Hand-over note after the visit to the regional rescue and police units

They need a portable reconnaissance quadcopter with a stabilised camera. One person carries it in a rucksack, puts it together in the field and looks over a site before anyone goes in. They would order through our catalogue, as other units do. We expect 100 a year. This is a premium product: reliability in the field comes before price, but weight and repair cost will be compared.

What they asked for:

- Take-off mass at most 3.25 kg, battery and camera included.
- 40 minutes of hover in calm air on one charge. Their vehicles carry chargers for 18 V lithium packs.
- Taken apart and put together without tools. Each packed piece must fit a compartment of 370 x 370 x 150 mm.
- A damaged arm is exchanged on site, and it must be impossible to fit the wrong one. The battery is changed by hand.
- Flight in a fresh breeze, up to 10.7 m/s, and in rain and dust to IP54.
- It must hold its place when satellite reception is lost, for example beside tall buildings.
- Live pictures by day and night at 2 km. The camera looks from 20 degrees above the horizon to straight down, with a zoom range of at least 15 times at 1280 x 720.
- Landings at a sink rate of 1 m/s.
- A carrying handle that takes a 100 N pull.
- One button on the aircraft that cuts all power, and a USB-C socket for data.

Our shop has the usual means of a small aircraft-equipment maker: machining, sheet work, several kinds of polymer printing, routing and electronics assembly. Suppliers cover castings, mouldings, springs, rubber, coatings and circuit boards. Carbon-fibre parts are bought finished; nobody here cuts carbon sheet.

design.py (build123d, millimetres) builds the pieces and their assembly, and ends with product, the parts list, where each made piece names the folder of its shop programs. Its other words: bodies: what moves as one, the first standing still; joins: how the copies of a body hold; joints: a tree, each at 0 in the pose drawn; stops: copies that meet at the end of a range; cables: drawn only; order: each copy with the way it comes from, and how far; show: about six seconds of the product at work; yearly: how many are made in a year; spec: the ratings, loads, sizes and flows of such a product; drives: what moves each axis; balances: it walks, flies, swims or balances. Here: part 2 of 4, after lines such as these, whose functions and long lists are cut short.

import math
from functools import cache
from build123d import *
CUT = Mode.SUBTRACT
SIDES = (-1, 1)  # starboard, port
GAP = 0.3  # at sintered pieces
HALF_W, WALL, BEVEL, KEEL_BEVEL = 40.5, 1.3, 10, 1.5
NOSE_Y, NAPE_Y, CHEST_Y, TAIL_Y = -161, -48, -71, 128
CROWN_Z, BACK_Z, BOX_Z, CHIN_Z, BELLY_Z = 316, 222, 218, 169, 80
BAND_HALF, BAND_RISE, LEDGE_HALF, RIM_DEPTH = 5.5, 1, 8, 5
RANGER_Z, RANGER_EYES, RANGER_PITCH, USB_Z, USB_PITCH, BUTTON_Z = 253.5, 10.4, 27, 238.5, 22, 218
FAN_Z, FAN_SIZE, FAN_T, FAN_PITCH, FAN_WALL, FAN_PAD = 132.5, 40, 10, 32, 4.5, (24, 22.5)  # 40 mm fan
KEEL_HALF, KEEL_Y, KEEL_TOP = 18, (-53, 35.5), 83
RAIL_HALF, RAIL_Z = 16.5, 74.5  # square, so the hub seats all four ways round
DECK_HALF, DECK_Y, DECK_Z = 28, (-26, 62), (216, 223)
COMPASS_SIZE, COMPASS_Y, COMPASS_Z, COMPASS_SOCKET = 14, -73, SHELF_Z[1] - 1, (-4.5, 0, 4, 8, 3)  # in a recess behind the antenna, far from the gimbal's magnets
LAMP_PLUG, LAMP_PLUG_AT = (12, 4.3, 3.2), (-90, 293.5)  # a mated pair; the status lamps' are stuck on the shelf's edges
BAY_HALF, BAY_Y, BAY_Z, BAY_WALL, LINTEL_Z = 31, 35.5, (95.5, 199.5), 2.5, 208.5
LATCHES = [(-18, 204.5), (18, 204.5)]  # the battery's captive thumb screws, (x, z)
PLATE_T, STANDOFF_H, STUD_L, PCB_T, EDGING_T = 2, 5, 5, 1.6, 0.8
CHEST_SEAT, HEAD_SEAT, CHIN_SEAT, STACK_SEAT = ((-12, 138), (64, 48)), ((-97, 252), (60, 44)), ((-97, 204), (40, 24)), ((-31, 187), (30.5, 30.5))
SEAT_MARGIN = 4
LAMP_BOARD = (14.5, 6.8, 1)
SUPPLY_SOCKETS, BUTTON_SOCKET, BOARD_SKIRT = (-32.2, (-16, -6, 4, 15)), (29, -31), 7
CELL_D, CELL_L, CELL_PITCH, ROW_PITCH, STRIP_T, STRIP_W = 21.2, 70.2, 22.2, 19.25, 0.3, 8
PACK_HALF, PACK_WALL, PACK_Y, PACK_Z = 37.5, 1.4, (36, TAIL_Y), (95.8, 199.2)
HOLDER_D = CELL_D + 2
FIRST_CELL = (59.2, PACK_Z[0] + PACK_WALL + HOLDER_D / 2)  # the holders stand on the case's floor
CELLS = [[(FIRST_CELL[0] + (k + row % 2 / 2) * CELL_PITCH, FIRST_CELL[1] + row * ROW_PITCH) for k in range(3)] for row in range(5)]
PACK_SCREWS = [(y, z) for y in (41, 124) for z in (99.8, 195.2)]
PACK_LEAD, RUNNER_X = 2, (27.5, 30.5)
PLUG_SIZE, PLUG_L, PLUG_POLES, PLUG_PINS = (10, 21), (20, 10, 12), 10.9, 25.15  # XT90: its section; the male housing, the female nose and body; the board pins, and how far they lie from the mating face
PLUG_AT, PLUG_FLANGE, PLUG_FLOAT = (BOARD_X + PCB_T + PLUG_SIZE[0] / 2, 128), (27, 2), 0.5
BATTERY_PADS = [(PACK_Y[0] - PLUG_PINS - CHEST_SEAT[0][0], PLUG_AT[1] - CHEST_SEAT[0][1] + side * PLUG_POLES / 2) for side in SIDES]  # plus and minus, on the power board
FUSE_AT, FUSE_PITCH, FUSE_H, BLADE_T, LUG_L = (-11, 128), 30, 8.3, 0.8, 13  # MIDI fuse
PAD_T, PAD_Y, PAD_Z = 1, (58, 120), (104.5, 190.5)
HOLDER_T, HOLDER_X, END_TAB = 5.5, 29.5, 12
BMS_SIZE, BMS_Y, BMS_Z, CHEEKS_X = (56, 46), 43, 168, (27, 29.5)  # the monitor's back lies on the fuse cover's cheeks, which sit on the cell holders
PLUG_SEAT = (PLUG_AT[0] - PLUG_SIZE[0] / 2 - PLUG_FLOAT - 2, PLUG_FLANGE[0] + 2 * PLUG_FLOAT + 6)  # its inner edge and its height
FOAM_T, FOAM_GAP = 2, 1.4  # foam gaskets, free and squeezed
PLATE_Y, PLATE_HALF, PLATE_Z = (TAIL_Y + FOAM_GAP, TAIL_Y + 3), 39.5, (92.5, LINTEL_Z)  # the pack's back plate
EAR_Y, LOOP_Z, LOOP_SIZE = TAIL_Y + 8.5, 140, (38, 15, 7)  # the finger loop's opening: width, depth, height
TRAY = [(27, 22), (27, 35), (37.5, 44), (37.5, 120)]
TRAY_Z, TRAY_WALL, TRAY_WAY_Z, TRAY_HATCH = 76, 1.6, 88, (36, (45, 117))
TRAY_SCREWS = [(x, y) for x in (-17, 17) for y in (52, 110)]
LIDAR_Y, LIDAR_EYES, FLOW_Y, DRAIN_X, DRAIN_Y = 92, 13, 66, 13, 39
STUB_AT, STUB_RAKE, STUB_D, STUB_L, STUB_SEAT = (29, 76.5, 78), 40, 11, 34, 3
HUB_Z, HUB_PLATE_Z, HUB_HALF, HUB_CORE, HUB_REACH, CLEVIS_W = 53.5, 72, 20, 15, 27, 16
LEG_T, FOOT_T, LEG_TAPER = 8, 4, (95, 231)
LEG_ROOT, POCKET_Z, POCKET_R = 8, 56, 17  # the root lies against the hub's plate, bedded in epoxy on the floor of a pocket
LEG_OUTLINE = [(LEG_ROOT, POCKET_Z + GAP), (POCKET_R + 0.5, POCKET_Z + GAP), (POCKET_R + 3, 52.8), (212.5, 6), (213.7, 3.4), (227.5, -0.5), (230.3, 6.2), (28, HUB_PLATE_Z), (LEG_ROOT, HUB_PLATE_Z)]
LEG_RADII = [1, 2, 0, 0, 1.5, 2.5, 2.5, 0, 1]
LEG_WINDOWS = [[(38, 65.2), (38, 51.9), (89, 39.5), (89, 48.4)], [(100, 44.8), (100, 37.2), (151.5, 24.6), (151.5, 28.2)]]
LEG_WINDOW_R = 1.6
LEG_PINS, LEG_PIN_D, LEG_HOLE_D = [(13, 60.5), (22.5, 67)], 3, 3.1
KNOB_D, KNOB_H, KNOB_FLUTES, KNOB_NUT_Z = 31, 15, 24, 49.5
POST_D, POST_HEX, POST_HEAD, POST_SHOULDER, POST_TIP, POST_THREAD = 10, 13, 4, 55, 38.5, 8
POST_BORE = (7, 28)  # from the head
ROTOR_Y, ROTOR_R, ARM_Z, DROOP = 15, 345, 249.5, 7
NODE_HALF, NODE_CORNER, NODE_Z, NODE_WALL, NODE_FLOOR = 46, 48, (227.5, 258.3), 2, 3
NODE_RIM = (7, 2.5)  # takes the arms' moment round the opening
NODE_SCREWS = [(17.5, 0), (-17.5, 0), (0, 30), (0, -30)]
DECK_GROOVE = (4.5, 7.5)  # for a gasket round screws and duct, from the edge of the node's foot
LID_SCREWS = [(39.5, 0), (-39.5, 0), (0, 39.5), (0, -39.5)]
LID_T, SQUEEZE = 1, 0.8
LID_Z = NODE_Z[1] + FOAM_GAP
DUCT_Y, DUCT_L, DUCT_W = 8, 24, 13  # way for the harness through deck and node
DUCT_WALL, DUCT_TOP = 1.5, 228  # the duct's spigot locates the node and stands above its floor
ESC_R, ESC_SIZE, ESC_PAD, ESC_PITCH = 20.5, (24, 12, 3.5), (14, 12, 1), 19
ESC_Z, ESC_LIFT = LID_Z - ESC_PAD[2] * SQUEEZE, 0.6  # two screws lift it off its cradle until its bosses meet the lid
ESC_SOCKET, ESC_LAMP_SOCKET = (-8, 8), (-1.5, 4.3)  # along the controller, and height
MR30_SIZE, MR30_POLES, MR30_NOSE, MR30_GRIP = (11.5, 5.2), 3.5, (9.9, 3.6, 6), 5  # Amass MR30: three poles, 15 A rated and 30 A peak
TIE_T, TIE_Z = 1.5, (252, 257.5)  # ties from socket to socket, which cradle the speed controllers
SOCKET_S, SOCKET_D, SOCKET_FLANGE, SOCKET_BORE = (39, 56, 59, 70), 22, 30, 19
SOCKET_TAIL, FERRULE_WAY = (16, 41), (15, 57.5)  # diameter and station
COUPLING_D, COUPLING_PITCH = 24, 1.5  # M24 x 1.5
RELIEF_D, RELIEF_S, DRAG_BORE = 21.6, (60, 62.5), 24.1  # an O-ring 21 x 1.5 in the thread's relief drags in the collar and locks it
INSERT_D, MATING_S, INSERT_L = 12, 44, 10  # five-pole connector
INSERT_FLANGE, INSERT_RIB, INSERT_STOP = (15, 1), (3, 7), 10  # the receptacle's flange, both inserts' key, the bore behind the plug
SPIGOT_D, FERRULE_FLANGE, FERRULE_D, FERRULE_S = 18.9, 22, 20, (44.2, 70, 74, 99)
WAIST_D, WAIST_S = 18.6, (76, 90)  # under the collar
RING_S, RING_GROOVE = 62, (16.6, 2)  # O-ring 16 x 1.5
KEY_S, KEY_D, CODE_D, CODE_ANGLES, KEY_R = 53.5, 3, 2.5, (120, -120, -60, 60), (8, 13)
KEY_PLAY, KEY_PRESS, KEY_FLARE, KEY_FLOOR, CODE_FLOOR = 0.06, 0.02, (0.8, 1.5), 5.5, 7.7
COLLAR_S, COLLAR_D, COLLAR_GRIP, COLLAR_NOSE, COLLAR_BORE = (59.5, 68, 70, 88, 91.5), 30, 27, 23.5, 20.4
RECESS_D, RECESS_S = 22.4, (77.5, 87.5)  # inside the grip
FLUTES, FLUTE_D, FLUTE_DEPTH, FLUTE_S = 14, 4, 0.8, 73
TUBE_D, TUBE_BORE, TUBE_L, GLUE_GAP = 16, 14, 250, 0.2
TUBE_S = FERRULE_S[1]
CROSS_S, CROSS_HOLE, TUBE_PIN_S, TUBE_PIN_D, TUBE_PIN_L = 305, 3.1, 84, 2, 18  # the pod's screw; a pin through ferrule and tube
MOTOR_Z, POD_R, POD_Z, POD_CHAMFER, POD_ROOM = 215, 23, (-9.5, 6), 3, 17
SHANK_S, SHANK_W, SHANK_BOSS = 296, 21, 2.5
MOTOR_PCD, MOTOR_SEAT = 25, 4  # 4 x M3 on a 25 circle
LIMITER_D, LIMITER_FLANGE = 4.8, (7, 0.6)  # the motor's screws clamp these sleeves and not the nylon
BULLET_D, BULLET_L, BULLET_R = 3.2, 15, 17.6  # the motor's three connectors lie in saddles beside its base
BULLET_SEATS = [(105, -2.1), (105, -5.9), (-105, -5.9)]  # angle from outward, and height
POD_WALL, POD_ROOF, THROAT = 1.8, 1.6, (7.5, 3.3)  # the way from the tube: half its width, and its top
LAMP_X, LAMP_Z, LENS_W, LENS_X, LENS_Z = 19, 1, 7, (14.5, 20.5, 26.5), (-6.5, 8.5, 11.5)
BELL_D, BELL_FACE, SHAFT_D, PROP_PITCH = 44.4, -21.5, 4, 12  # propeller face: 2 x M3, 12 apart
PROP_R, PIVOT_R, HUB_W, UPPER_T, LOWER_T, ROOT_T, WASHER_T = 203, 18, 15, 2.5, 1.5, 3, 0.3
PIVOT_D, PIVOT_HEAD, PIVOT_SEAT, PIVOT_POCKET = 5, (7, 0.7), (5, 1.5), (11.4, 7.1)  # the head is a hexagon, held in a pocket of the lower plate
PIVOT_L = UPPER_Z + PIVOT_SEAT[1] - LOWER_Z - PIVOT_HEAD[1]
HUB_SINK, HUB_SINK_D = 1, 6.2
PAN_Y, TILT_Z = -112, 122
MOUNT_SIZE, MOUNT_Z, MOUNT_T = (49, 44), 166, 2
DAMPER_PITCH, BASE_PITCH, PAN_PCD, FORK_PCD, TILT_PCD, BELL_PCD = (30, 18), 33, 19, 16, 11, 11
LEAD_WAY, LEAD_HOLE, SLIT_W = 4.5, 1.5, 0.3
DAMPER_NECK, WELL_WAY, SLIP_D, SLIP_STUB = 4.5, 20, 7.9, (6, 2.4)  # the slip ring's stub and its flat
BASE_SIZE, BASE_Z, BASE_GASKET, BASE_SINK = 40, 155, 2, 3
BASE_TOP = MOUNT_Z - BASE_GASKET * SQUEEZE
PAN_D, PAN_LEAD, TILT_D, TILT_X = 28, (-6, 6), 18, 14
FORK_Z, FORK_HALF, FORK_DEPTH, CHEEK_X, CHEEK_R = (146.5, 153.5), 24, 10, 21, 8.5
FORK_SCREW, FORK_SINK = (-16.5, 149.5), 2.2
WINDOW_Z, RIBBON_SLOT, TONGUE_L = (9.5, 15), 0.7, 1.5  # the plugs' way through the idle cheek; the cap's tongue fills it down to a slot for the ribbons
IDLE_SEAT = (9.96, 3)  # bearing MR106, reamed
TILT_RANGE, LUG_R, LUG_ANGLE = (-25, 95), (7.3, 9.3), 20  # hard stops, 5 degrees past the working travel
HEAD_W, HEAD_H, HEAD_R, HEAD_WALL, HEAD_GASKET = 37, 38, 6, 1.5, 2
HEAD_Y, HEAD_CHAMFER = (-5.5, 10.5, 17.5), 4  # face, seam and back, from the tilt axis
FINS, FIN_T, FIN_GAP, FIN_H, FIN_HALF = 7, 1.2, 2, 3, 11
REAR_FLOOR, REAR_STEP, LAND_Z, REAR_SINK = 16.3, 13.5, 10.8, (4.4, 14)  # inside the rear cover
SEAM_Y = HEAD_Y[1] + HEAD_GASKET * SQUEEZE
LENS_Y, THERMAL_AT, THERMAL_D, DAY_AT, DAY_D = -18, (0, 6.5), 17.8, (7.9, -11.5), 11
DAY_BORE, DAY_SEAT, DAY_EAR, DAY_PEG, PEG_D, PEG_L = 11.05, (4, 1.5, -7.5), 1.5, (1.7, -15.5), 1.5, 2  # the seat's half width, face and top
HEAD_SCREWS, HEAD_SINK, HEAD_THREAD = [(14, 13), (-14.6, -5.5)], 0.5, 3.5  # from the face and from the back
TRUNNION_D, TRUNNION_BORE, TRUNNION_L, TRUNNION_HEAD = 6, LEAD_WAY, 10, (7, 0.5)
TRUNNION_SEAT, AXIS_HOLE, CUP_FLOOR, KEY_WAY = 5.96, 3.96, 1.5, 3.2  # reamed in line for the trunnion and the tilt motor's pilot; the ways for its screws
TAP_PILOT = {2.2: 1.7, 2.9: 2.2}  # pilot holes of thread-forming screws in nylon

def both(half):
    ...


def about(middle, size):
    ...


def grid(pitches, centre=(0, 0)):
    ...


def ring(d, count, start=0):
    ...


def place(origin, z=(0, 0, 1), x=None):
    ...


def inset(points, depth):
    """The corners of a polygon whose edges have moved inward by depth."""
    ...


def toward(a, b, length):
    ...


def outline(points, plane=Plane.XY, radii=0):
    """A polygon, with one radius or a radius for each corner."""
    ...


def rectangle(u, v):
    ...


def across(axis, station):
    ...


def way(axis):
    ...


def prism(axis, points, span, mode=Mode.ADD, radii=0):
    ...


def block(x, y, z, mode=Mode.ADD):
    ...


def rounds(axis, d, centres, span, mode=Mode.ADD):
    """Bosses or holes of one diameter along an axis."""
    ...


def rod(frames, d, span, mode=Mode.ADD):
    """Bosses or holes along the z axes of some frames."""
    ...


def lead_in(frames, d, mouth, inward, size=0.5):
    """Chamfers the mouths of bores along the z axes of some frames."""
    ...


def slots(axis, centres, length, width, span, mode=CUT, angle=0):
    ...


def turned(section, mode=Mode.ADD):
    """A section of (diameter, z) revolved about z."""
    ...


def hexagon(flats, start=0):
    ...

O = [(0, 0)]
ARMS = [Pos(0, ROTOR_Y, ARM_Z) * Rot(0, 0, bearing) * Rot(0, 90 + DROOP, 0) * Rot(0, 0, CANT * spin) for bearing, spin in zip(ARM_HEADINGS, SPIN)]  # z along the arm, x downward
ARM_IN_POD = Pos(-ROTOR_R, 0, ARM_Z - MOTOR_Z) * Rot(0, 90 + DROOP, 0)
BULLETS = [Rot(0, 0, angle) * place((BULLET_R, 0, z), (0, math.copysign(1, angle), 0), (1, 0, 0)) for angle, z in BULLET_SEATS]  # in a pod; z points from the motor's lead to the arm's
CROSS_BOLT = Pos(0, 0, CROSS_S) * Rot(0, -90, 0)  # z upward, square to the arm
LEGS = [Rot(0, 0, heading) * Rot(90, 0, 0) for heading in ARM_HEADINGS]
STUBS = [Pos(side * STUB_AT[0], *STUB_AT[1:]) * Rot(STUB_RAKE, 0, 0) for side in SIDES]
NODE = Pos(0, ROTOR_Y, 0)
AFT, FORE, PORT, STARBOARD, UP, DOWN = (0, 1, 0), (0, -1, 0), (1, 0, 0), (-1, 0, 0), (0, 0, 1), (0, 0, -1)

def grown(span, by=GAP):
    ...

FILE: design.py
def make_tray():
    plan = TRAY + [(-x, y) for x, y in reversed(TRAY)]
    floor = (TRAY_Z, TRAY_Z + TRAY_WALL)
    with BuildPart() as tray:
        prism("z", plan, (TRAY_Z, BELLY_Z), radii=2)
        prism("z", inset(plan, TRAY_WALL), (floor[1], BELLY_Z), CUT)
        rod(STUBS, STUB_D + 2, (-6, STUB_SEAT))
        block(both(HALF_W), both(TAIL_Y), (TRAY_Z - 20, TRAY_Z), CUT)
        rod(STUBS, STUB_D + 0.6, (-15, 0), CUT)
        rod(STUBS, STUB_D + 2, (STUB_SEAT, 15), CUT)
        rod(STUBS, 6.4, (0, STUB_SEAT), CUT)
        rounds("z", 10.4, [(x, LIDAR_Y) for x in both(LIDAR_EYES / 2)], floor, CUT)
        rounds("z", 8.4, [(0, FLOW_Y)], floor, CUT)
        rounds("z", 3.2, TRAY_SCREWS, floor, CUT)
        slots("z", [(x, DRAIN_Y + y) for x in both(DRAIN_X) for y in (-4, 0, 4)], 18, 2, floor)  # drains and vents
    return tray.part


# ---------------------------------------------------------------- battery

def pack_nose(side):
    """The plan of the lead-in on one of the pack's front edges."""
    return [(side * (PACK_HALF - PACK_LEAD), PACK_Y[0]), (side * PACK_HALF, PACK_Y[0]), (side * PACK_HALF, PACK_Y[0] + PACK_LEAD)]


def make_pack_case():
    inner = grown(PACK_Y, -PACK_WALL), grown(PACK_Z, -PACK_WALL)
    rim, front, back = PACK_HALF - PACK_WALL, inner[0][0], PLATE_Y[1]
    width, depth, height = LOOP_SIZE
    with BuildPart() as case:
        prism("x", rectangle((PACK_Y[0], PLATE_Y[0]), PACK_Z), (-PACK_HALF, rim), radii=[2, 0, 0, 2])
        prism("x", rectangle(*inner), (-rim, rim), CUT, 1)
        prism("z", [(-rim, front), (PACK_LEAD - rim, front), (-rim, front + PACK_LEAD)], inner[1])
        for side in SIDES:
            prism("z", pack_nose(side), PACK_Z, CUT)
        for wall, inward in zip(inner[1], (1, -1)):  # stops for the cell holders
            block(both(rim), (FIRST_CELL[0] - 11, FIRST_CELL[0] - 8.2), (wall, wall + inward * 3.3))
        rounds("x", 6.4, PACK_SCREWS, (rim - 10, rim))
        rounds("x", TAP_PILOT[2.2], PACK_SCREWS, (rim - 8, rim), CUT)
        # The plug's seat slides into this notch
        block((PLUG_SEAT[0] - GAP, rim), (PACK_Y[0], front), grown(about(PLUG_AT[1], PLUG_SEAT[1])), CUT)
        # Runners that slide on the bay's floor, and guides that straddle its roof
        for side in SIDES:
            prism("x", [(PACK_Y[0] + 3, PACK_Z[0]), (PACK_Y[0] + 6, BAY_Z[0]), (TAIL_Y, BAY_Z[0]), (TAIL_Y, PACK_Z[0])], sorted(side * x for x in RUNNER_X))
            guide = [(BAY_HALF + 1.2, PACK_Y[0] + 4), (BAY_HALF + 2, PACK_Y[0] + 4), (BAY_HALF + 2, TAIL_Y), (BAY_HALF + GAP, TAIL_Y), (BAY_HALF + GAP, PACK_Y[0] + 9)]
            prism("z", [(side * x, y) for x, y in guide], (PACK_Z[1], PACK_Z[1] + 1.8))
        # Back plate with a finger loop, and two ribbed ears that seat on the lintel
        prism("y", rectangle(both(PLATE_HALF), PLATE_Z), PLATE_Y, radii=2)
        block((-rim, HOLDER_X - HOLDER_T / 2), (inner[0][1], PLATE_Y[0]), grown(inner[1], -2), CUT)
        for row in CELLS[1::2]:  # stops for the starboard holder
            block((-rim, HOLDER_T / 2 - HOLDER_X), (inner[0][1], PLATE_Y[0]), about(row[0][1], 6))
        for wall, mode in ((3, Mode.ADD), (0, CUT)):
            prism("z", rectangle(both(width / 2 + wall), (back, back + depth + wall)), about(LOOP_Z, height), mode, [0, 0, 5 + wall, 5 + wall])
        rounds("y", 5.4, LATCHES, (TAIL_Y, back))
        rounds("y", 7.8, LATCHES, (back, EAR_Y))
        for x, z in LATCHES:
            prism("x", [(back, z - 18), (EAR_Y, z - 3), (back, z - 3)], about(x, 2.5))
        rounds("y", 3.4, LATCHES, (TAIL_Y, EAR_Y), CUT)
        rounds("y", 4, LATCHES, (EAR_Y - 4, EAR_Y), CUT)
    return case.part


def make_pack_gasket():
    """Seals the back plate on the fuselage's tail."""
    thickness = (0, FOAM_T)
    with BuildPart() as gasket:
        prism("z", rectangle(both(PLATE_HALF), PLATE_Z), thickness, radii=2)
        block(both(PACK_HALF), (BAY_Z[0], BAY_Z[1]), thickness, CUT)
        for side in SIDES:
            block((side * BAY_HALF, side * (BAY_HALF + 2.3)), (PACK_Z[1], BAY_Z[1] + 1.8), thickness, CUT)
        rounds("z", 5.4, LATCHES, thickness, CUT)
    return gasket.part


def make_pack_lid():
    """z = 0 is its inner face."""
    rim = PACK_HALF - PACK_WALL
    tongue = (PLUG_AT[0] + PLUG_SIZE[0] / 2 + PLUG_FLOAT - rim, 0)
    with BuildPart() as lid:
        prism("z", rectangle((PACK_Y[0] + 1, PACK_Y[1]), PACK_Z), (0, PACK_WALL), radii=2)
        block((PACK_Y[0] + 1, PACK_Y[0] + 4), about(PLUG_AT[1], PLUG_SIZE[1] + 2 * PLUG_FLOAT - GAP), tongue)
        prism("y", [(y, x - rim) for x, y in pack_nose(1)], PACK_Z, CUT)
        with Locations(*((*point, PACK_WALL) for point in PACK_SCREWS)):
            CounterSinkHole(1.2, 2.2, PACK_WALL, 90)
    return lid.part


def make_fuse_cover():
    """Carries fuse, plug and monitor on the front of the cell block, so that the pack is wired whole before it enters its case; the fuse's lugs leave downward."""
    front, (fuse_x, fuse_z), (edge, height) = PACK_Y[0] + PACK_WALL, FUSE_AT, PLUG_SEAT
    room, saddle = (about(fuse_x, FUSE_PITCH + 12), about(fuse_z, 12.6)), FIRST_CELL[0] - 10
    seat, board, back = about(PLUG_AT[1], height), about(BMS_Z, BMS_SIZE[1]), front + PLUG_FLANGE[1] + GAP + 2
    body, flange = (grown(about(PLUG_AT[1], size), PLUG_FLOAT) for size in (PLUG_SIZE[1], PLUG_FLANGE[0]))
    with BuildPart() as cover:
        for side in SIDES:
            block([side * x for x in CHEEKS_X], (back, saddle), (seat[0], board[1]))
            block((side * CHEEKS_X[0], side * (CHEEKS_X[0] - 2.5)), (BMS_Y, BMS_Y + 1.5), board)
        block(both(CHEEKS_X[0]), (BMS_Y, BMS_Y + 3), (board[1] - 3, board[1]))
        block(about(HOLDER_X, HOLDER_T + 1), (back, saddle), seat)  # takes the plug's thrust
        rounds("x", HOLDER_D + GLUE_GAP, [row[0] for row in CELLS], both(PACK_HALF), CUT)
        block(both(BMS_SIZE[0] / 2 + GAP), (front, BMS_Y), grown(board), CUT)
        prism("y", rectangle(*(grown(span, 1) for span in room)), (front, front + FUSE_H + 3), radii=1.5)
        block((room[0][1], edge), (front, back), (room[1][0] - 1, seat[1]))
        block((-CHEEKS_X[1], edge), (back - 2, back + 1), (body[1], seat[1]))
        block((edge, PACK_HALF - PACK_LEAD), (PACK_Y[0], back), seat)
        block(room[0], (front, front + FUSE_H), room[1], CUT)
        for x in about(fuse_x, FUSE_PITCH):
            block(about(x, 12), (front, front + FUSE_H + 2), room[1], CUT)
            block(about(x, 7), (front, front + FUSE_H + 0.5), (fuse_z - LUG_L - 1, fuse_z), CUT)
        # The plug floats in a T-slot, which the lid closes
        block((edge + 2, PACK_HALF), (front, front + PLUG_FLANGE[1] + GAP), flange, CUT)
        block((edge + 2, PACK_HALF), (PACK_Y[0], FIRST_CELL[0]), body, CUT)
    return cover.part


def make_cell_holder():
    centres = [centre for row in CELLS for centre in row]
    with BuildPart() as holder:
        rounds("z", HOLDER_D, centres, (0, HOLDER_T))
        prism("z", [row[0] for row in reversed(CELLS)] + [row[-1] for row in CELLS], (0, HOLDER_T))
        rounds("z", CELL_D + 0.2, centres, (0, HOLDER_T), CUT)
        feet = [(y + CELL_PITCH / 2, z + outward * 7.2) for row, outward in ((CELLS[0], -1), (CELLS[-1], 1)) for y, z in row[::2]]
        rounds("z", 4.4, feet, (0, PACK_HALF - PACK_WALL - HOLDER_X + HOLDER_T / 2))  # on the case's side and on the lid
    return holder.part


def make_pack_pad():
    """Insulates the strips and takes up the scatter of the cells' length."""
    with BuildPart() as pad:
        prism("z", rectangle(PAD_Y, PAD_Z), (0, PAD_T), radii=3)
    return pad.part


def strip(path):
    with BuildSketch() as sketch:
        for a, b in zip(path, path[1:]):
            with Locations(toward(a, b, math.dist(a, b) / 2)):
                SlotCenterToCenter(math.dist(a, b), STRIP_W, rotation=math.degrees(math.atan2(b[1] - a[1], b[0] - a[0])))
    return sketch.sketch


def make_link_strip():
    """Joins two groups of three cells in series."""
    with BuildPart() as link:
        extrude(strip([(k * CELL_PITCH / 2, k % 2 * ROW_PITCH) for k in range(6)]), amount=STRIP_T)
    return link.part


def make_end_strip():
    with BuildPart() as end:
        extrude(strip([(-END_TAB, 0), (2 * CELL_PITCH, 0)]), amount=STRIP_T)
    return end.part


# ---------------------------------------------------------------- landing module

def make_leg():
    thickness = about(0, LEG_T)
    with BuildPart() as leg:
        prism("z", LEG_OUTLINE, thickness, radii=LEG_RADII)
        for window in LEG_WINDOWS:
            prism("z", window, thickness, CUT, LEG_WINDOW_R)
        rounds("z", LEG_HOLE_D, LEG_PINS, thickness, CUT)
        start, end = LEG_TAPER
        for face, foot in zip(thickness, about(0, FOOT_T)):
            prism("y", [(start, face), (end, foot), (end, face)], (-1, HUB_PLATE_Z), CUT)
    return leg.part


def make_leg_hub():
    clevis = rectangle((0, HUB_REACH), (HUB_Z, HUB_PLATE_Z))
    slot = [(LEG_ROOT - GAP, POCKET_Z), (POCKET_R - 1, POCKET_Z), (POCKET_R + 1, HUB_Z), (2 * HUB_REACH, HUB_Z), (2 * HUB_REACH, HUB_PLATE_Z), (LEG_ROOT - GAP, HUB_PLATE_Z)]
    with BuildPart() as hub:
        prism("z", rectangle(both(HUB_HALF), both(HUB_HALF)), (HUB_PLATE_Z, BELLY_Z - BAND_RISE - GAP), radii=1)
        block(both(RAIL_HALF + GAP), both(HUB_HALF), (RAIL_Z, BELLY_Z), CUT)
        block(both(HUB_CORE), both(HUB_CORE), (HUB_Z, HUB_PLATE_Z))
        for leg in LEGS:
            extrude(outline(clevis, Plane(leg), [0, 5, 0, 0]), amount=CLEVIS_W / 2, both=True)
        for leg in LEGS:
            extrude(outline(slot, Plane(leg)), amount=(LEG_T + GAP) / 2, both=True, mode=CUT)
        rod([leg * Pos(*pin) for leg in LEGS for pin in LEG_PINS], LEG_PIN_D + 0.2, both(HUB_CORE), CUT)
        rounds("z", POST_D + 0.5, O, (HUB_Z, RAIL_Z), CUT)
        lead_in([Location()], POST_D + 0.5, RAIL_Z, -1, 0.8)
    return hub.part


def make_hand_nut():
    foot = HUB_Z - KNOB_H
    with BuildPart() as knob:
        turned([(8.5, HUB_Z), (KNOB_D - 1, HUB_Z), (KNOB_D, HUB_Z - 0.5), (KNOB_D, foot + 0.5), (KNOB_D - 1, foot), (8.5, foot)])
        rounds("z", 2.4, ring(KNOB_D + 0.8, KNOB_FLUTES), (foot, HUB_Z), CUT)
        prism("z", hexagon(13 + GAP), (foot, KNOB_NUT_Z), CUT)
        rounds("z", 5, ring(21.5, 6, 30), (foot, KNOB_NUT_Z), CUT)
    return knob.part


def make_landing_post():
    head, (bore, depth) = KEEL_TOP + POST_HEAD, POST_BORE
    with BuildPart() as post:
        turned([(0, POST_TIP), (POST_THREAD - 2, POST_TIP), (POST_THREAD, POST_TIP + 1), (POST_THREAD, POST_SHOULDER - 2.5), (6.2, POST_SHOULDER - 2.5), (6.2, POST_SHOULDER),
                (POST_D - 1, POST_SHOULDER), (POST_D, POST_SHOULDER + 0.5), (POST_D, KEEL_TOP), (0, KEEL_TOP)])
        prism("z", hexagon(POST_HEX), (KEEL_TOP, head))
        turned([(0, head), (bore, head), (bore, head - depth), (0, head - depth - 0.3 * bore)], CUT)
    return post.part


# ---------------------------------------------------------------- arm node and arms

def octagon(depth=0):
    """The node's plan: four sides, and four corner faces for the arms."""
    short = NODE_CORNER * math.sqrt(2) - NODE_HALF
    quarter = [Vector(NODE_HALF, -short), Vector(NODE_HALF, short)]
    return inset([tuple(p.rotate(Axis.Z, 90 * k))[:2] for k in range(4) for p in quarter], depth)


def node_foot():
    """The plan of the face that stands on the deck."""
    return [(math.copysign(min(abs(x), DECK_HALF + 1), x), math.copysign(min(abs(y), 42), y)) for x, y in octagon()]


def node_ring(outside, inside, z=0, radius=0, plan=None):
    with BuildSketch(across("z", z)) as band:
        for depth, mode in ((outside, Mode.ADD), (inside, CUT)):
            add(outline(inset(plan or octagon(), depth), radii=radius), mode=mode)
    return band.sketch


def key_frames(code):
    """Of the key pin and the coding pin, in an arm's frame: z points away from the axis, x along the arm."""
    return [Rot(0, 0, angle) * place((0, 0, KEY_S), PORT, UP) for angle in (0, code)]


def make_node():
    arms = [NODE.inverse() * arm for arm in ARMS]
    base, floor = DECK_Z[1], DECK_Z[1] + NODE_FLOOR
    foot = node_foot()
    cradle, seat = ESC_SIZE[1] / 2 + GAP, ESC_Z - ESC_SIZE[2] - ESC_LIFT
    ends = grown(about(ESC_R, ESC_SIZE[0]))
    with BuildPart() as ties:
        for side in SIDES:
            block((0, NODE_CORNER - 4), (side * cradle, side * (cradle + TIE_T)), TIE_Z)
        for end, outward in zip(ends, SIDES):
            block((end, end + outward * 1.2), both(cradle), (seat - 1.2, TIE_Z[1]))
            block((end, end - outward * 1.3), both(cradle), (seat - 1.2, seat))
    with BuildPart() as node:
        ConvexPolyhedron([(*p, base) for p in foot] + [(*p, z) for p in octagon() for z in NODE_Z])
        block(both(DECK_HALF + 3), (25, DECK_Y[1] - ROTOR_Y), (base, NODE_Z[0] + 1.5))
        ConvexPolyhedron([(*p, floor) for p in inset(foot, NODE_WALL)] + [(*p, z) for p in octagon(NODE_WALL) for z in (NODE_Z[0] + NODE_WALL, NODE_Z[1])], mode=CUT)
        extrude(node_ring(0, NODE_RIM[0], NODE_Z[1]), amount=-NODE_RIM[1])
        rod(arms, SOCKET_D + 5, (SOCKET_TAIL[1], SOCKET_S[1]))
        rod(arms, SOCKET_FLANGE, (NODE_CORNER - 3, SOCKET_S[1]))
        with PolarLocations(0, 4, 45):
            add(ties.part)
        prism("z", octagon(-5), (NODE_Z[1], NODE_Z[1] + 5), CUT)
        rod(arms, SOCKET_FLANGE + 0.4, SOCKET_S[1:3], CUT)
        rod(arms, SOCKET_D + GAP, (SOCKET_TAIL[1], SOCKET_S[1]), CUT)
        lead_in(arms, SOCKET_D + GAP, SOCKET_S[1], -1)
        for arm, code in zip(arms, CODE_ANGLES):  # slots for the sockets' pins
            for frame, d in zip(key_frames(code), (KEY_D, CODE_D)):
                with Locations(arm * frame):
                    Box(2 * (SOCKET_S[1] - KEY_S), d + 0.2, KEY_R[1] + 0.2, align=(Align.CENTER, Align.CENTER, Align.MIN), mode=CUT)
        rounds("z", 8, LID_SCREWS, (NODE_Z[1] - 8, NODE_Z[1]))
        rounds("z", 10.6, LID_SCREWS, (NODE_Z[1] - NODE_RIM[1], NODE_Z[1]))
        rounds("z", 5.5, LID_SCREWS, (NODE_Z[1], LID_Z))
        rounds("z", 3.5, LID_SCREWS, (LID_Z - 6, LID_Z), CUT)
        rounds("z", 9, NODE_SCREWS, (floor, floor + 5), CUT)
        rounds("z", 4.5, NODE_SCREWS, (base, floor), CUT)
        slots("z", [(0, DUCT_Y - ROTOR_Y)], *(size + 2 * (DUCT_WALL + GAP) for size in (DUCT_L, DUCT_W)), (base, floor), angle=90)
    return node.part


def make_deck_gasket():
    """In the deck's groove, round the node's screws and the duct"""
    with BuildPart() as gasket:
        extrude(node_ring(*grown(DECK_GROOVE, -0.2), 0, 3, node_foot()), amount=FOAM_T)
    return gasket.part


def make_node_gasket():
    with BuildPart() as gasket:
        extrude(node_ring(0.2, 3.4, radius=2), amount=FOAM_T)
        rounds("z", 10, LID_SCREWS, (0, FOAM_T))
        rounds("z", 5.8, LID_SCREWS, (0, FOAM_T), CUT)
    return gasket.part


def make_node_lid():
    """Closes the node. The speed controllers are screwed up against it, on pads that bring it their heat."""
    with BuildPart() as lid:
        prism("z", octagon(), (0, LID_T), radii=2)
        rounds("z", 2.7, LID_SCREWS, (0, LID_T), CUT)
        rounds("z", 3.2, ESC_SCREWS, (0, LID_T), CUT)
    return lid.part


ESC_SCREWS = [point for r in about(ESC_R, ESC_PITCH) for point in ring(2 * r, 4, 45)]

def make_arm_socket():
    """It has the coding pin's hole for each of the four arms."""
    inner, seat, shoulder, mouth = SOCKET_S
    (land, thread_root), (tail, step), (recess, depth) = RELIEF_S, SOCKET_TAIL, INSERT_FLANGE
    with BuildPart() as socket:
        turned([(INSERT_D + 0.1, inner), (tail, inner), (tail, step), (SOCKET_D - 1, step), (SOCKET_D, step + 0.5), (SOCKET_D, seat), (SOCKET_FLANGE, seat),
                (SOCKET_FLANGE, shoulder - 0.5), (SOCKET_FLANGE - 1, shoulder), (COUPLING_D, shoulder), (COUPLING_D, land), (RELIEF_D, land), (RELIEF_D, thread_root),
                (COUPLING_D, thread_root), (COUPLING_D, mouth - 1), (COUPLING_D - 2, mouth), (SOCKET_BORE + 1, mouth), (SOCKET_BORE, mouth - 1.5), (SOCKET_BORE, MATING_S),
                (recess + 0.2, MATING_S), (recess + 0.2, MATING_S - depth), (INSERT_D + 0.1, MATING_S - depth)])
        block((0, INSERT_RIB[1]), about(0, INSERT_RIB[0] + KEY_PLAY), (inner, MATING_S), CUT)
        rod(key_frames(0)[:1], KEY_D - KEY_PRESS, (0, SOCKET_D), CUT)
        rod([key_frames(code)[1] for code in CODE_ANGLES], CODE_D - KEY_PRESS, (0, SOCKET_D), CUT)
    return socket.part


def key_slot(d):
    """The outline of a pin's slot in the spigot, flared at the tip; x runs along the arm from the pin."""
    half, tip, end = (d + KEY_PLAY) / 2, FERRULE_S[0] - KEY_S, d / 2 + 0.5
    flank = [(tip - 3, half + KEY_FLARE[0]), (tip, half + KEY_FLARE[0]), (tip + KEY_FLARE[1], half), (end, half)]
    return flank + [(x, -y) for x, y in reversed(flank)], [0, 0, 0, 1.1, 1.1, 0, 0, 0]


def make_ferrule(code):
    tip, flange, shoulder, end = FERRULE_S
    root, groove = RING_GROOVE[0], about(RING_S, RING_GROOVE[1])
    bore, (way_d, way_s), stop = TUBE_D + GLUE_GAP, FERRULE_WAY, MATING_S + INSERT_L
    with BuildPart() as ferrule:
        turned([(INSERT_D + 0.1, tip), (SPIGOT_D - 1, tip), (SPIGOT_D, tip + 1), (SPIGOT_D, groove[0]), (root, groove[0]), (root, groove[1]), (SPIGOT_D, groove[1]),
                (SPIGOT_D, flange), (FERRULE_FLANGE, flange), (FERRULE_FLANGE, shoulder), (FERRULE_D, shoulder), (FERRULE_D, WAIST_S[0]), (WAIST_D, WAIST_S[0]), (WAIST_D, WAIST_S[1]), (FERRULE_D, WAIST_S[1]),
                (FERRULE_D, end - 0.5), (FERRULE_D - 1, end), (bore + 0.6, end), (bore, end - 0.3), (bore, TUBE_S), (way_d, TUBE_S), (way_d, way_s), (INSERT_STOP, way_s), (INSERT_STOP, stop), (INSERT_D + 0.1, stop)])
        # The key's slot goes through the wall and takes the plug's rib too
        for frame, d, floor in zip(key_frames(code), (KEY_D, CODE_D), (KEY_FLOOR, CODE_FLOOR)):
            points, radii = key_slot(d)
            extrude(outline(points, Plane(frame * Pos(0, 0, floor)), radii), amount=SPIGOT_D, dir=Plane(frame).z_dir, mode=CUT)
        rounds("x", TUBE_PIN_D + 0.05, [(0, TUBE_PIN_S)], both(FERRULE_D), CUT)
    return ferrule.part


def make_front_starboard_ferrule():
    return make_ferrule(CODE_ANGLES[0])


def make_front_port_ferrule():
    return make_ferrule(CODE_ANGLES[1])


def make_rear_starboard_ferrule():
    return make_ferrule(CODE_ANGLES[2])


def make_rear_port_ferrule():
    return make_ferrule(CODE_ANGLES[3])


def make_collar():
    mouth, band, grip, taper, end = COLLAR_S
    shoulder, thread_end = FERRULE_S[2], SOCKET_S[3] + 0.5
    with BuildPart() as collar:
        turned([(COUPLING_D + 1, mouth), (COLLAR_D - 1, mouth), (COLLAR_D, mouth + 0.5), (COLLAR_D, band), (COLLAR_GRIP + 1, grip), (COLLAR_GRIP, FLUTE_S), (COLLAR_GRIP, taper), (COLLAR_NOSE, end),
                (COLLAR_BORE, end), (COLLAR_BORE, shoulder), (COUPLING_D - COUPLING_PITCH, shoulder), (COUPLING_D - COUPLING_PITCH, thread_end + 0.5), (COUPLING_D, thread_end + 0.5),
                (COUPLING_D, RELIEF_S[1]), (DRAG_BORE, RELIEF_S[1]), (DRAG_BORE, mouth + 0.8)])
        rounds("z", RECESS_D, O, RECESS_S, CUT)
        rounds("z", FLUTE_D, ring(FLUTE_CIRCLE, FLUTES), (FLUTE_S, end), CUT)
    return collar.part


FLUTE_CIRCLE = COLLAR_GRIP + FLUTE_D - 2 * FLUTE_DEPTH


def make_arm_tube():
    """Bought cut to length; its two holes are drilled through ferrule and pod in the bonding jig, while it is still empty."""
    with BuildPart() as tube:
        rounds("z", TUBE_D, O, (0, TUBE_L))
        rounds("z", TUBE_BORE, O, (0, TUBE_L), CUT)
        for d, station in ((TUBE_PIN_D + 0.05, TUBE_PIN_S), (CROSS_HOLE, CROSS_S)):
            rounds("x", d, [(0, station - TUBE_S)], both(TUBE_D), CUT)
    return tube.part


def make_pod():
    low, top = POD_Z
    half, edge = SHANK_W / 2, 2.5
    section = [(u * a, v * b) for u, v in ((1, 1), (-1, 1), (-1, -1), (1, -1)) for a, b in ((half, half - edge), (half - edge, half))[::u * v]]
    bolt = ARM_IN_POD * CROSS_BOLT
    with BuildPart() as pod:
        with BuildSketch(across("z", low)) as plan:
            Circle(POD_R)
            with Locations((-POD_R + 2, 0)):
                Rectangle(24, SHANK_W - 0.2)
            fillet([v for v in plan.vertices() if -POD_R < v.X < -15], 10)
        extrude(amount=top - POD_CHAMFER - low)
        turned([(0, top - POD_CHAMFER), (2 * POD_R, top - POD_CHAMFER), (2 * (POD_R - POD_CHAMFER), top), (0, top)])
        extrude(outline(section, Plane(ARM_IN_POD * Pos(0, 0, SHANK_S))), amount=32, dir=Plane(ARM_IN_POD).z_dir)
        rod([bolt], 11, (-half - SHANK_BOSS, 0))
        prism("y", [(11, low), (24.5, low), (24.5, LENS_Z[2] - 3), (23, LENS_Z[2] - 1.8), (12, LENS_Z[2] - 1.8), (11, LENS_Z[2] - 3)], both(LENS_W - 0.5))
        # Rooms for the bell, the motor's base and the tube, and the ways of the leads
        rounds("z", BELL_D + 2, O, (low - 12, low), CUT)
        rounds("z", 2 * POD_ROOM, O, (low, 0), CUT)
        rounds("z", BELL_D - 4, O, (low, low + 1.5), CUT)
        with BuildSketch(across("z", low)):
            Circle(POD_R - POD_WALL)
            with Locations((POD_R, 0)):
                Rectangle(POD_R, 2 * LENS_W - 1, mode=CUT)
        extrude(amount=-low, mode=CUT)
        for angle in {angle for angle, _ in BULLET_SEATS}:
            with Locations(Rot(0, 0, angle) * Pos(BULLET_R + BULLET_D / 4, 0, 0)):
                Box(POD_R - POD_WALL - BULLET_R, 6, -low - 1.2, align=(Align.MIN, Align.CENTER, Align.MAX))
        rod(BULLETS, BULLET_D + 0.1, about(0, BULLET_L), CUT)
        rod([ARM_IN_POD], TUBE_D + GAP, (SHANK_S, TUBE_S + TUBE_L), CUT)
        lead_in([ARM_IN_POD], TUBE_D + GAP, SHANK_S, 1)
        block((-POD_R - 5, -POD_ROOM + 3), both(THROAT[0]), (low + 1.5, THROAT[1]), CUT)
        flare = [(-POD_R - 2, THROAT[0]), (-POD_ROOM + 1, 13.5)]
        prism("z", flare + [(x, -y) for x, y in reversed(flare)], (low + 1.5, 0), CUT)
        block((-POD_ROOM, LAMP_X), about(0, LAMP_PLUG[2] + GAP), (0, top - POD_ROOF), CUT)
        block((LENS_X[0], LAMP_X), about(0, LAMP_PLUG[2] + GAP), (0, LENS_Z[1]), CUT)
        block((LAMP_X, LENS_X[2]), about(0, LENS_W + GAP), (LENS_Z[0], LENS_Z[2]), CUT)
        block((LENS_X[0] - 0.1, LENS_X[2]), about(0, LENS_W + GAP), LENS_Z[1:], CUT)
        with BuildSketch(across("z", 0)):  # pockets between the screws' bosses
            Circle(POD_R - POD_CHAMFER - 1.5)
            Rectangle(2 * POD_R, SHANK_W - 10, mode=CUT)
            for angle in both(45):
                Rectangle(2 * POD_R, 9, angle, mode=CUT)
        extrude(amount=top - POD_ROOF, mode=CUT)
        rounds("z", 14, O, (0, top - POD_ROOF), CUT)
        rounds("z", LIMITER_D + 0.2, ring(MOTOR_PCD, 4, 45), (0, top), CUT)
        rounds("z", LIMITER_FLANGE[0] + GAP, ring(MOTOR_PCD, 4, 45), (MOTOR_SEAT - LIMITER_FLANGE[1], LENS_Z[2]), CUT)
        rod([bolt], CROSS_HOLE, both(SHANK_W), CUT)
        extrude(outline(hexagon(5.5 + GAP), Plane(bolt * Pos(0, 0, -half))), amount=SHANK_BOSS, dir=-Plane(bolt).z_dir, mode=CUT)
    return pod.part


def make_pod_lens():
    (heel, back, front), (foot, under, top) = LENS_X, LENS_Z
    with BuildPart() as lens:
        prism("y", [(back, foot), (front - 1, foot), (front, foot + 1), (front, top - 2.2), (front - 2.2, top), (heel + 1.5, top), (heel, top - 1.5), (heel, under), (back, under)], about(0, LENS_W))
        block((back, back + 2.5), both(2.5), (foot + 1, under - 0.5), CUT)
    return lens.part


def make_upper_hub_plate():
    with BuildPart() as plate:
        slots("z", O, 2 * PIVOT_R + HUB_W, HUB_W, (0, UPPER_T), Mode.ADD)
        rounds("z", 3.2, [(x, 0) for r in (PIVOT_R, PROP_PITCH / 2) for x in both(r)], (0, UPPER_T), CUT)
        rounds("z", HUB_SINK_D, [(x, 0) for x in both(PROP_PITCH / 2)], (0, HUB_SINK), CUT)
        rounds("z", PIVOT_SEAT[0], [(x, 0) for x in both(PIVOT_R)], (0, PIVOT_SEAT[1]), CUT)
        rounds("z", SHAFT_D + 0.05, O, (0, UPPER_T), CUT)
    return plate.part


def make_lower_hub_plate():
    with BuildPart() as plate:
        slots("z", O, 2 * PIVOT_R + HUB_W, HUB_W, (0, LOWER_T), Mode.ADD)
        rounds("z", PIVOT_D, [(x, 0) for x in both(PIVOT_R)], (0, LOWER_T), CUT)
        slots("z", [(x, 0) for x in both(PIVOT_R)], *PIVOT_POCKET, (0, PIVOT_HEAD[1]))
        rounds("z", HUB_SINK_D, [(x, 0) for x in both(PROP_PITCH / 2)], (0, LOWER_T), CUT)
    return plate.part


def make_blade_pivot():
    """Its screw draws it solid onto the floor of its seat in the upper plate, so the wave washer alone sets the blade's friction"""
    (flats, height), shank = PIVOT_HEAD, PIVOT_D - 0.04
    with BuildPart() as pivot:
        prism("z", hexagon(flats), (0, height))
        turned([(0, height), (shank, height), (shank, height + PIVOT_L - 0.1), (shank - 0.2, height + PIVOT_L), (0, height + PIVOT_L)])
        rounds("z", 3, O, (0, height + PIVOT_L), CUT)
    return pivot.part


# ---------------------------------------------------------------- gimbal

def make_gimbal_mount():
    with BuildPart() as mount:
        prism("z", rectangle(*(about(0, size) for size in MOUNT_SIZE)), (0, MOUNT_T), radii=1.5)
        for d, centres in ((SLIP_D + GAP, O), (LEAD_WAY, [PAN_LEAD]), (2.2, ring(PAN_PCD, 4)), (2, grid((BASE_PITCH, BASE_PITCH))), (DAMPER_NECK, grid(DAMPER_PITCH))):
            rounds("z", d, centres, (0, MOUNT_T), CUT)
    return mount.part


def make_gimbal_base():
    square, corners = rectangle(about(0, BASE_SIZE), about(0, BASE_SIZE)), grid((BASE_PITCH, BASE_PITCH))
    with BuildPart() as base:
        prism("z", square, (BASE_Z, BASE_TOP), radii=1)
        prism("z", inset(square, 1.5), (BASE_Z + 1.5, BASE_TOP), CUT, 1)
        rounds("z", 6, corners, (BASE_Z, BASE_TOP))
        rounds("z", 4, corners, (BASE_TOP, MOUNT_Z))
        rounds("z", 2.3, corners, (BASE_Z, MOUNT_Z), CUT)
        rounds("z", 4.4, corners, (BASE_Z, BASE_Z + BASE_SINK), CUT)
        rounds("z", PAN_D + 1, O, (BASE_Z, BASE_TOP), CUT)
    return base.part


def make_base_gasket():
    square = rectangle(about(0, BASE_SIZE), about(0, BASE_SIZE))
    with BuildPart() as gasket:
        prism("z", square, (0, BASE_GASKET), radii=1)
        prism("z", inset(square, 1.5), (0, BASE_GASKET), CUT, 1)
    return gasket.part


def slip_stub(play, span):
    d, flat = SLIP_STUB
    with BuildPart(mode=Mode.PRIVATE) as stub:
        rounds("z", d + 2 * play, O, span)
        block(both(d), (flat + play, d), span, CUT)
    return stub.part


def sector(radii, angles, span):
    """Part of a ring about the tilt axis; angles run from aft over the top."""
    at = lambda r, angle: (r * math.cos(math.radians(angle)), r * math.sin(math.radians(angle)))
    with BuildSketch(across("x", span[0])) as sketch:
        with BuildLine():
            for r, angle in zip(radii, angles):
                CenterArc((0, 0), r, angles[0], angles[1] - angles[0])
                Line(at(radii[0], angle), at(radii[1], angle))
        make_face()
    extrude(sketch.sketch, amount=span[1] - span[0], dir=way("x"))


LUG = about(270, LUG_ANGLE)


def make_fork():
    """About the tilt axis."""
    under, top = (z - TILT_Z for z in FORK_Z)
    cheek, foot = (CHEEK_X, FORK_HALF), -TILT_D
    with BuildPart() as flank:
        prism("x", [(-CHEEK_R, 0), (CHEEK_R, 0), (CHEEK_R, 14), (FORK_DEPTH, under), (FORK_DEPTH, top), (-FORK_DEPTH, top), (-FORK_DEPTH, under), (-CHEEK_R, 14)], both(FORK_HALF))
        rounds("x", 2 * CHEEK_R, O, both(FORK_HALF))
        rounds("z", PAN_D + 4, O, (under, top))
    with BuildPart() as fork:
        prism("y", rectangle(both(FORK_HALF), (foot, top)), both(FORK_HALF), radii=[0, 0, 9, 9])
        add(flank.part, mode=Mode.INTERSECT)
        prism("y", rectangle(both(CHEEK_X), (foot, under)), both(FORK_HALF), CUT, [0, 0, 7, 7])
        rounds("x", TILT_D + 1, O, cheek)
        # Seat of the idle bearing, the rim whose ends stop the head's lug, and the tilt motor's screws
        rounds("x", 13, O, (-FORK_HALF, -CHEEK_X + 1.8))
        sector((6, CHEEK_R), (LUG[1] + TILT_RANGE[1] - 360, LUG[0] + TILT_RANGE[0]), (-FORK_HALF + 1, -CHEEK_X + 1.8))
        rounds("x", IDLE_SEAT[0], O, (-FORK_HALF, -FORK_HALF + IDLE_SEAT[1]), CUT)
        lead_in([Plane.YZ.location], IDLE_SEAT[0], -FORK_HALF, 1, 0.3)
        rounds("x", 8.8, O, (-FORK_HALF, 0), CUT)
        with Locations(*(place((FORK_HALF, *point), PORT) for point in ring(TILT_PCD, 3, 90))):
            CounterSinkHole(1.1, 2.24, 4, 90)
        with Locations(*(place((*point, under), DOWN) for point in ring(FORK_PCD, 4, 45))):
            CounterBoreHole(1.15, 2.2, FORK_SINK, 8)
        # Socket of the slip ring's stub, and the ways of the flat cables
        add(slip_stub(GAP / 2, (top - 3, top)), mode=CUT)
        rounds("z", LEAD_WAY + GAP, O, (under, top), CUT)
        prism("y", rectangle(both(CHEEK_X + 1), (10, under + 1.5)), about(0, LEAD_WAY), CUT, [0, 0, 7, 7])
        block((-FORK_HALF, -CHEEK_X), about(0, LEAD_WAY), WINDOW_Z, CUT)
        rounds("y", TAP_PILOT[2.2], [(FORK_SCREW[0], FORK_SCREW[1] - TILT_Z)], (-FORK_DEPTH, -3), CUT)
    return fork.part


def make_fork_cap():
    """Covers the idle bearing and the cable; z points outward, y upward. Its tongue shuts the cheek's window, and holds the ribbons on the sill in the cap's silicone."""
    tongue = (WINDOW_Z[0] + RIBBON_SLOT, WINDOW_Z[1] - GAP)
    with BuildPart() as cap:
        for d, width, reach, span, mode in ((2 * CHEEK_R - 1, 7, 17, (0, 2.5), Mode.ADD), (11, LEAD_WAY, tongue[0], (0, 1.7), CUT)):
            rounds("z", d, O, span, mode)
            prism("z", [(-d / 2.2, 2), (d / 2.2, 2), (width / 2, reach), (-width / 2, reach)], span, mode)
        block(about(0, LEAD_WAY - 2 * GAP), tongue, (-TONGUE_L, 0))
    return cap.part


def make_trunnion():
    head, height = TRUNNION_HEAD
    with BuildPart() as pin:
        turned([(TRUNNION_BORE, height), (head, height), (head, 0), (TRUNNION_D, 0), (TRUNNION_D, 0.3 - TRUNNION_L), (TRUNNION_D - 0.6, -TRUNNION_L), (TRUNNION_BORE, -TRUNNION_L)])
    return pin.part


def head_section(depth=0):
    return rectangle(about(0, HEAD_W - 2 * depth), about(0, HEAD_H - 2 * depth))


DAY_CAMERAS = [(side * DAY_AT[0], DAY_AT[1]) for side in SIDES]
DAY_PEGS = [(side * DAY_PEG[0], DAY_PEG[1]) for side in SIDES]
BELL_SCREWS = ring(BELL_PCD, 2, 70)


def make_head_front():
    face, seam, _ = HEAD_Y
    half, inside = HEAD_W / 2, face + HEAD_WALL
    with BuildPart() as cover:
        prism("y", head_section(), (face, seam), radii=HEAD_R)
        prism("y", head_section(HEAD_WALL), (inside, seam), CUT, HEAD_R - HEAD_WALL)
        rounds("y", THERMAL_D + 2.2, [THERMAL_AT], (LENS_Y, face))
        rounds("y", DAY_D + 3.6, DAY_CAMERAS, (LENS_Y, face))
        rounds("y", 5.4, HEAD_SCREWS[1:], (face, seam))
        rounds("y", 6.4, HEAD_SCREWS[:1], (face, seam))
        rounds("y", 4.4, HEAD_SCREWS, (seam, SEAM_Y))
        # Cup for the tilt motor's bell, boss for the trunnion, lug for the tilt stops
        with BuildPart(mode=Mode.PRIVATE) as cup:
            rounds("x", TILT_D + 2.2, O, (TILT_X - CUP_FLOOR, half))
            block((TILT_X, half), (-HEAD_H, face), both(HEAD_H), CUT)
        add(cup.part)
        rounds("x", TILT_D + 2 * GAP, O, (TILT_X, half), CUT)
        rounds("x", TRUNNION_D + 3.5, O, (-half, TRUNNION_L - FORK_HALF))
        sector(LUG_R, LUG, (-CHEEK_X + 0.4, -half + 0.5))
        rounds("x", TRUNNION_SEAT, O, (-half, 0), CUT)
        rounds("x", AXIS_HOLE, O, (0, half), CUT)
        rounds("x", 1.8, BELL_SCREWS, (0, half), CUT)
        rounds("x", KEY_WAY, BELL_SCREWS, (-half, 0), CUT)
        rounds("y", THERMAL_D + GAP, [THERMAL_AT], (LENS_Y, inside), CUT)
        reach, seat, top = DAY_SEAT
        block(both(reach), (inside, seat), (-HEAD_H / 2, top))
        rounds("y", DAY_BORE, DAY_CAMERAS, (LENS_Y, seam), CUT)
        rounds("y", PEG_D + 0.05, DAY_PEGS, (seat - PEG_L - 0.5, seat), CUT)
        rounds("y", TAP_PILOT[2.2], [(0, DAY_AT[1])], (inside, seat), CUT)
        rounds("y", 2.3, HEAD_SCREWS[:1], (face, SEAM_Y), CUT)
        rounds("y", 4.2, HEAD_SCREWS[:1], (face, face + HEAD_SINK), CUT)
        rounds("y", TAP_PILOT[2.2], HEAD_SCREWS[1:], (3, SEAM_Y), CUT)
    return cover.part


def make_head_gasket():
    with BuildPart() as gasket:
        prism("z", head_section(), (0, HEAD_GASKET), radii=HEAD_R)
        prism("z", head_section(HEAD_WALL), (0, HEAD_GASKET), CUT, HEAD_R - HEAD_WALL)
    return gasket.part


def rear_pocket(depth, plane=Plane.XY):
    """The rear cover's room, this far in from its sides: under the thermal core's land, and round the rear screw's boss."""
    side, foot, radius = HEAD_W / 2 - depth, depth - HEAD_H / 2, max(HEAD_R - depth, 2)
    x, z = HEAD_SCREWS[1]
    boss, (under, over) = x + 3.3, about(z, 6.6)
    corners = [(side, foot), (side, LAND_Z), (-side, LAND_Z), (-side, over), (boss, over), (boss, under), (-side, under), (-side, foot)]
    return outline(corners, plane, [radius, 2, 2, 1.6, 1.5, 1.5, 1.6, radius])


def make_head_rear():
    """Aluminium: it takes the heat of the encoder and the thermal core to fins in the rotors' wash and the fan's draught"""
    back = HEAD_Y[2]
    with BuildPart() as cover:
        prism("y", head_section(), (SEAM_Y, back), radii=HEAD_R)
        chamfer(cover.faces().sort_by(Axis.Y)[-1].edges(), HEAD_CHAMFER)
        for x in FIN_X:
            block(about(x, FIN_T), (back, back + FIN_H), both(FIN_HALF))
        for depth, floor in ((HEAD_WALL, REAR_STEP), (HEAD_CHAMFER, REAR_FLOOR)):
            extrude(rear_pocket(depth, across("y", SEAM_Y)), amount=floor - SEAM_Y, dir=way("y"), mode=CUT)
        rounds("y", 2, HEAD_SCREWS[:1], (SEAM_Y, SEAM_Y + HEAD_THREAD), CUT)
        rounds("y", 1.6, HEAD_SCREWS[:1], (SEAM_Y, SEAM_Y + HEAD_THREAD + 0.65), CUT)
        rounds("y", 2.4, HEAD_SCREWS[1:], (SEAM_Y, back), CUT)
        rounds("y", REAR_SINK[0], HEAD_SCREWS[1:], (REAR_SINK[1], back), CUT)
    return cover.part


FIN_X = [(k - (FINS - 1) / 2) * (FIN_T + FIN_GAP) for k in range(FINS)]


# ---------------------------------------------------------------- circuit boards

def board_blank(seat, skirt=0):
    """A board on the four standoffs of a seat."""
    pitches = seat[1]
    along, (foot, top) = (about(0, pitch + 2 * SEAT_MARGIN) for pitch in pitches)
    prism("z", rectangle(along, (foot - skirt, top)), (0, PCB_T), radii=2)
    rounds("z", 2.7, grid(pitches), (0, PCB_T), CUT)


def make_power_board():
    with BuildPart() as board:
        board_blank(CHEST_SEAT, BOARD_SKIRT)
        rounds("z", 3.8, BATTERY_PADS, (0, PCB_T), CUT)
    return board.part


def make_lamp_board():
    length, width, thickness = LAMP_BOARD
    with BuildPart() as board:
        Box(length, width, thickness, align=(Align.CENTER, Align.CENTER, Align.MIN))
    return board.part


# ---------------------------------------------------------------- bought units

def fitted(parts, base=PCB_T):
    """Chips, cans and sockets on a module: (x, y, length, width, height)."""
    for x, y, length, width, height in parts:
        block(about(x, length), about(y, width), (base, base + height))


def fins(length, width, span, count):
    for k in range(count):
        block(about(0, length), about((k / (count - 1) - 0.5) * (width - 1), 1), span)


def make_radio():
    with BuildPart() as radio:
        board_blank(CHEST_SEAT)
        fitted([(0, 0, 54, 50, 10), (-30, 0, 6, 22, 6), (30, 0, 6, 22, 6)])
        fins(54, 50, (PCB_T + 10, PCB_T + 18), 11)
    return radio.part


def make_computer():
    with BuildPart() as computer:
        board_blank(HEAD_SEAT)
        fitted([(0, 0, 52, 36, 7), (0, -22, 40, 6, 5), (0, 22, 30, 6, 5)])
        fins(52, 36, (PCB_T + 7, PCB_T + 18), 10)
    return computer.part


def make_network_switch():
    with BuildPart() as switch:
        board_blank(HEAD_SEAT)
        fitted([(0, 4, 14, 14, 2), (-20, 4, 12, 18, 5), (20, 4, 12, 18, 5), *((x, -22, 9, 6, 5) for x in (-18, -6, 6, 18))])
    return switch.part


def make_gnss_receiver():
    with BuildPart() as receiver:
        board_blank(CHIN_SEAT)
        fitted([(0, -2, 22, 17, 2.6), (0, 12, 6, 6, 5), (21, 0, 5, 12, 5)])
    return receiver.part


def make_gimbal_controller():
    with BuildPart() as controller:
        board_blank(CHIN_SEAT)
        fitted([(0, 0, 10, 10, 1.5), (11, 0, 5, 5, 1), (-11, 0, 5, 5, 1), (0, -13, 16, 5, 5), (-21, 0, 5, 12, 5), (0, 13, 8, 5, 5)])
    return controller.part


def make_flight_controller():
    with BuildPart() as controller:
        board_blank(STACK_SEAT)
        fitted([(0, 0, 21, 21, 8), *((x, 0, 5, 20, 5) for x in both(16)), *((0, y, 20, 5, 5) for y in both(16))])
    return controller.part


def make_speed_controller():
    """z = 0 is its heat plate, which has two tapped bosses; the motor's MR30 socket and the lamp's socket hang under it."""
    length, width, height = ESC_SIZE
    bosses, mouth = [(x, 0) for x in both(ESC_PITCH / 2)], -height - ESC_SOCKET[1]
    with BuildPart() as esc:
        block(about(0, length), about(0, width), (-height, 0))
        rounds("z", 4.5, bosses, (0, LID_Z - ESC_Z))
        rounds("z", 2.5, bosses, (-2.5, LID_Z - ESC_Z), CUT)
        slots("z", [(ESC_SOCKET[0], 0)], *MR30_SIZE, (mouth, -height), Mode.ADD, 90)
        add(Pos(ESC_SOCKET[0], 0, mouth) * motor_plug_nose(KEY_PRESS), mode=CUT)
        block(about(ESC_LAMP_SOCKET[0], 4.3), about(0, 5.8), (-height - ESC_LAMP_SOCKET[1], -height))
    return esc.part


def motor_plug_nose(grip=0):
    """Its two ends differ, so that it goes in one way only."""
    length, width, height = MR30_NOSE
    with BuildPart() as tip:
        prism("z", rectangle(about(0, width - grip), about(0, length - grip)), (0, height), radii=[1, 1, 1.7, 1.7])
    return tip.part


def make_motor_plug():
    """z = 0 is the socket's mouth."""
    with BuildPart() as plug:
        slots("z", O, *MR30_SIZE, (-MR30_GRIP, 0), Mode.ADD, 90)
        add(motor_plug_nose())
    return plug.part


def make_phase_connector():
    """A mated pair in its sleeve."""
    with BuildPart() as pair:
        rounds("z", BULLET_D, O, about(0, BULLET_L))
        chamfer(pair.edges().filter_by(GeomType.CIRCLE), 0.4)
    return pair.part


def pad(size, thickness):
    with BuildPart() as sheet:
        block(*(about(0, side) for side in size), (0, thickness))
    return sheet.part


def make_gnss_antenna():
    with BuildPart() as antenna:
        fitted([(0, 0, 44, 44, 3)], 0)
        fitted([(0, 0, 38, 38, 5)], 3)
        fitted([(0, 0, 25, 25, 4)], 8)
    return antenna.part


def make_compass():
    with BuildPart() as compass:
        fitted([(0, 0, COMPASS_SIZE, COMPASS_SIZE, PCB_T)], 0)
        fitted([(2, 0, 3, 3, 1), COMPASS_SOCKET])
    return compass.part


def make_range_finder():
    """z points forward, from the back of the nose gasket."""
    with BuildPart() as ranger:
        block(both(10.5), both(8), (-10, 0))
        block(both(16.5), both(4), (-2, 0))
        rounds("z", 9.8, [(x, 0) for x in both(RANGER_EYES / 2)], (0, 4.8))
        rounds("z", 7, [(x, 0) for x in both(RANGER_EYES / 2)], (4.8, 5.8))
        rounds("z", 2.4, [(x, 0) for x in both(RANGER_PITCH / 2)], (-2, 0), CUT)
    return ranger.part


def make_usb_socket():
    with BuildPart() as socket:
        block(both(7), both(3.5), (-8, 0))
        block(both(14), both(3.5), (-2, 0))
        slots("z", O, 8.9, 3.2, (0, 6.3), Mode.ADD)  # USB-C
        slots("z", O, 8.3, 2.6, (0, 6.3))
        block(both(3.3), both(0.35), (0, 5.3))
        rounds("z", 2.4, [(x, 0) for x in both(USB_PITCH / 2)], (-2, 0), CUT)
    return socket.part


def make_button():
    with BuildPart() as button:
        turned([(0, 1.6), (10, 1.6), (10, 1.2), (12.6, 1.2), (13.8, 0), (12, 0), (12, -14), (9, -14), (9, -18), (0, -18)])
    return button.part


def make_fan():
    with BuildPart() as fan:
        prism("z", rectangle(about(0, FAN_SIZE), about(0, FAN_SIZE)), (0, FAN_T), radii=3)
        rounds("z", FAN_SIZE - 2, O, (0, FAN_T), CUT)
        rounds("z", 18, O, (0, FAN_T - 1))
        block(about(0, FAN_SIZE - 1), both(1), (0, 1.5))
        block(both(1), about(0, FAN_SIZE - 1), (0, 1.5))
        with Locations(*(Rot(0, 0, 360 / 7 * k) * Pos(13, 0, FAN_T / 2 + 0.5) * Rot(35, 0, 0) for k in range(7))):
            Box(10, 8, 0.8)
        rounds("z", 3.4, grid((FAN_PITCH, FAN_PITCH)), (0, FAN_T), CUT)
    return fan.part


def make_lidar():
    with BuildPart() as lidar:
        block(both(17), both(9), (0, 12))
        rounds("z", 10, [(x, 0) for x in both(LIDAR_EYES / 2)], (-TRAY_WALL, 0))
    return lidar.part


def make_flow_camera():
    with BuildPart() as camera:
        block(both(10), both(9), (0, 7))
        rounds("z", 8, O, (-TRAY_WALL, 0))
    return camera.part
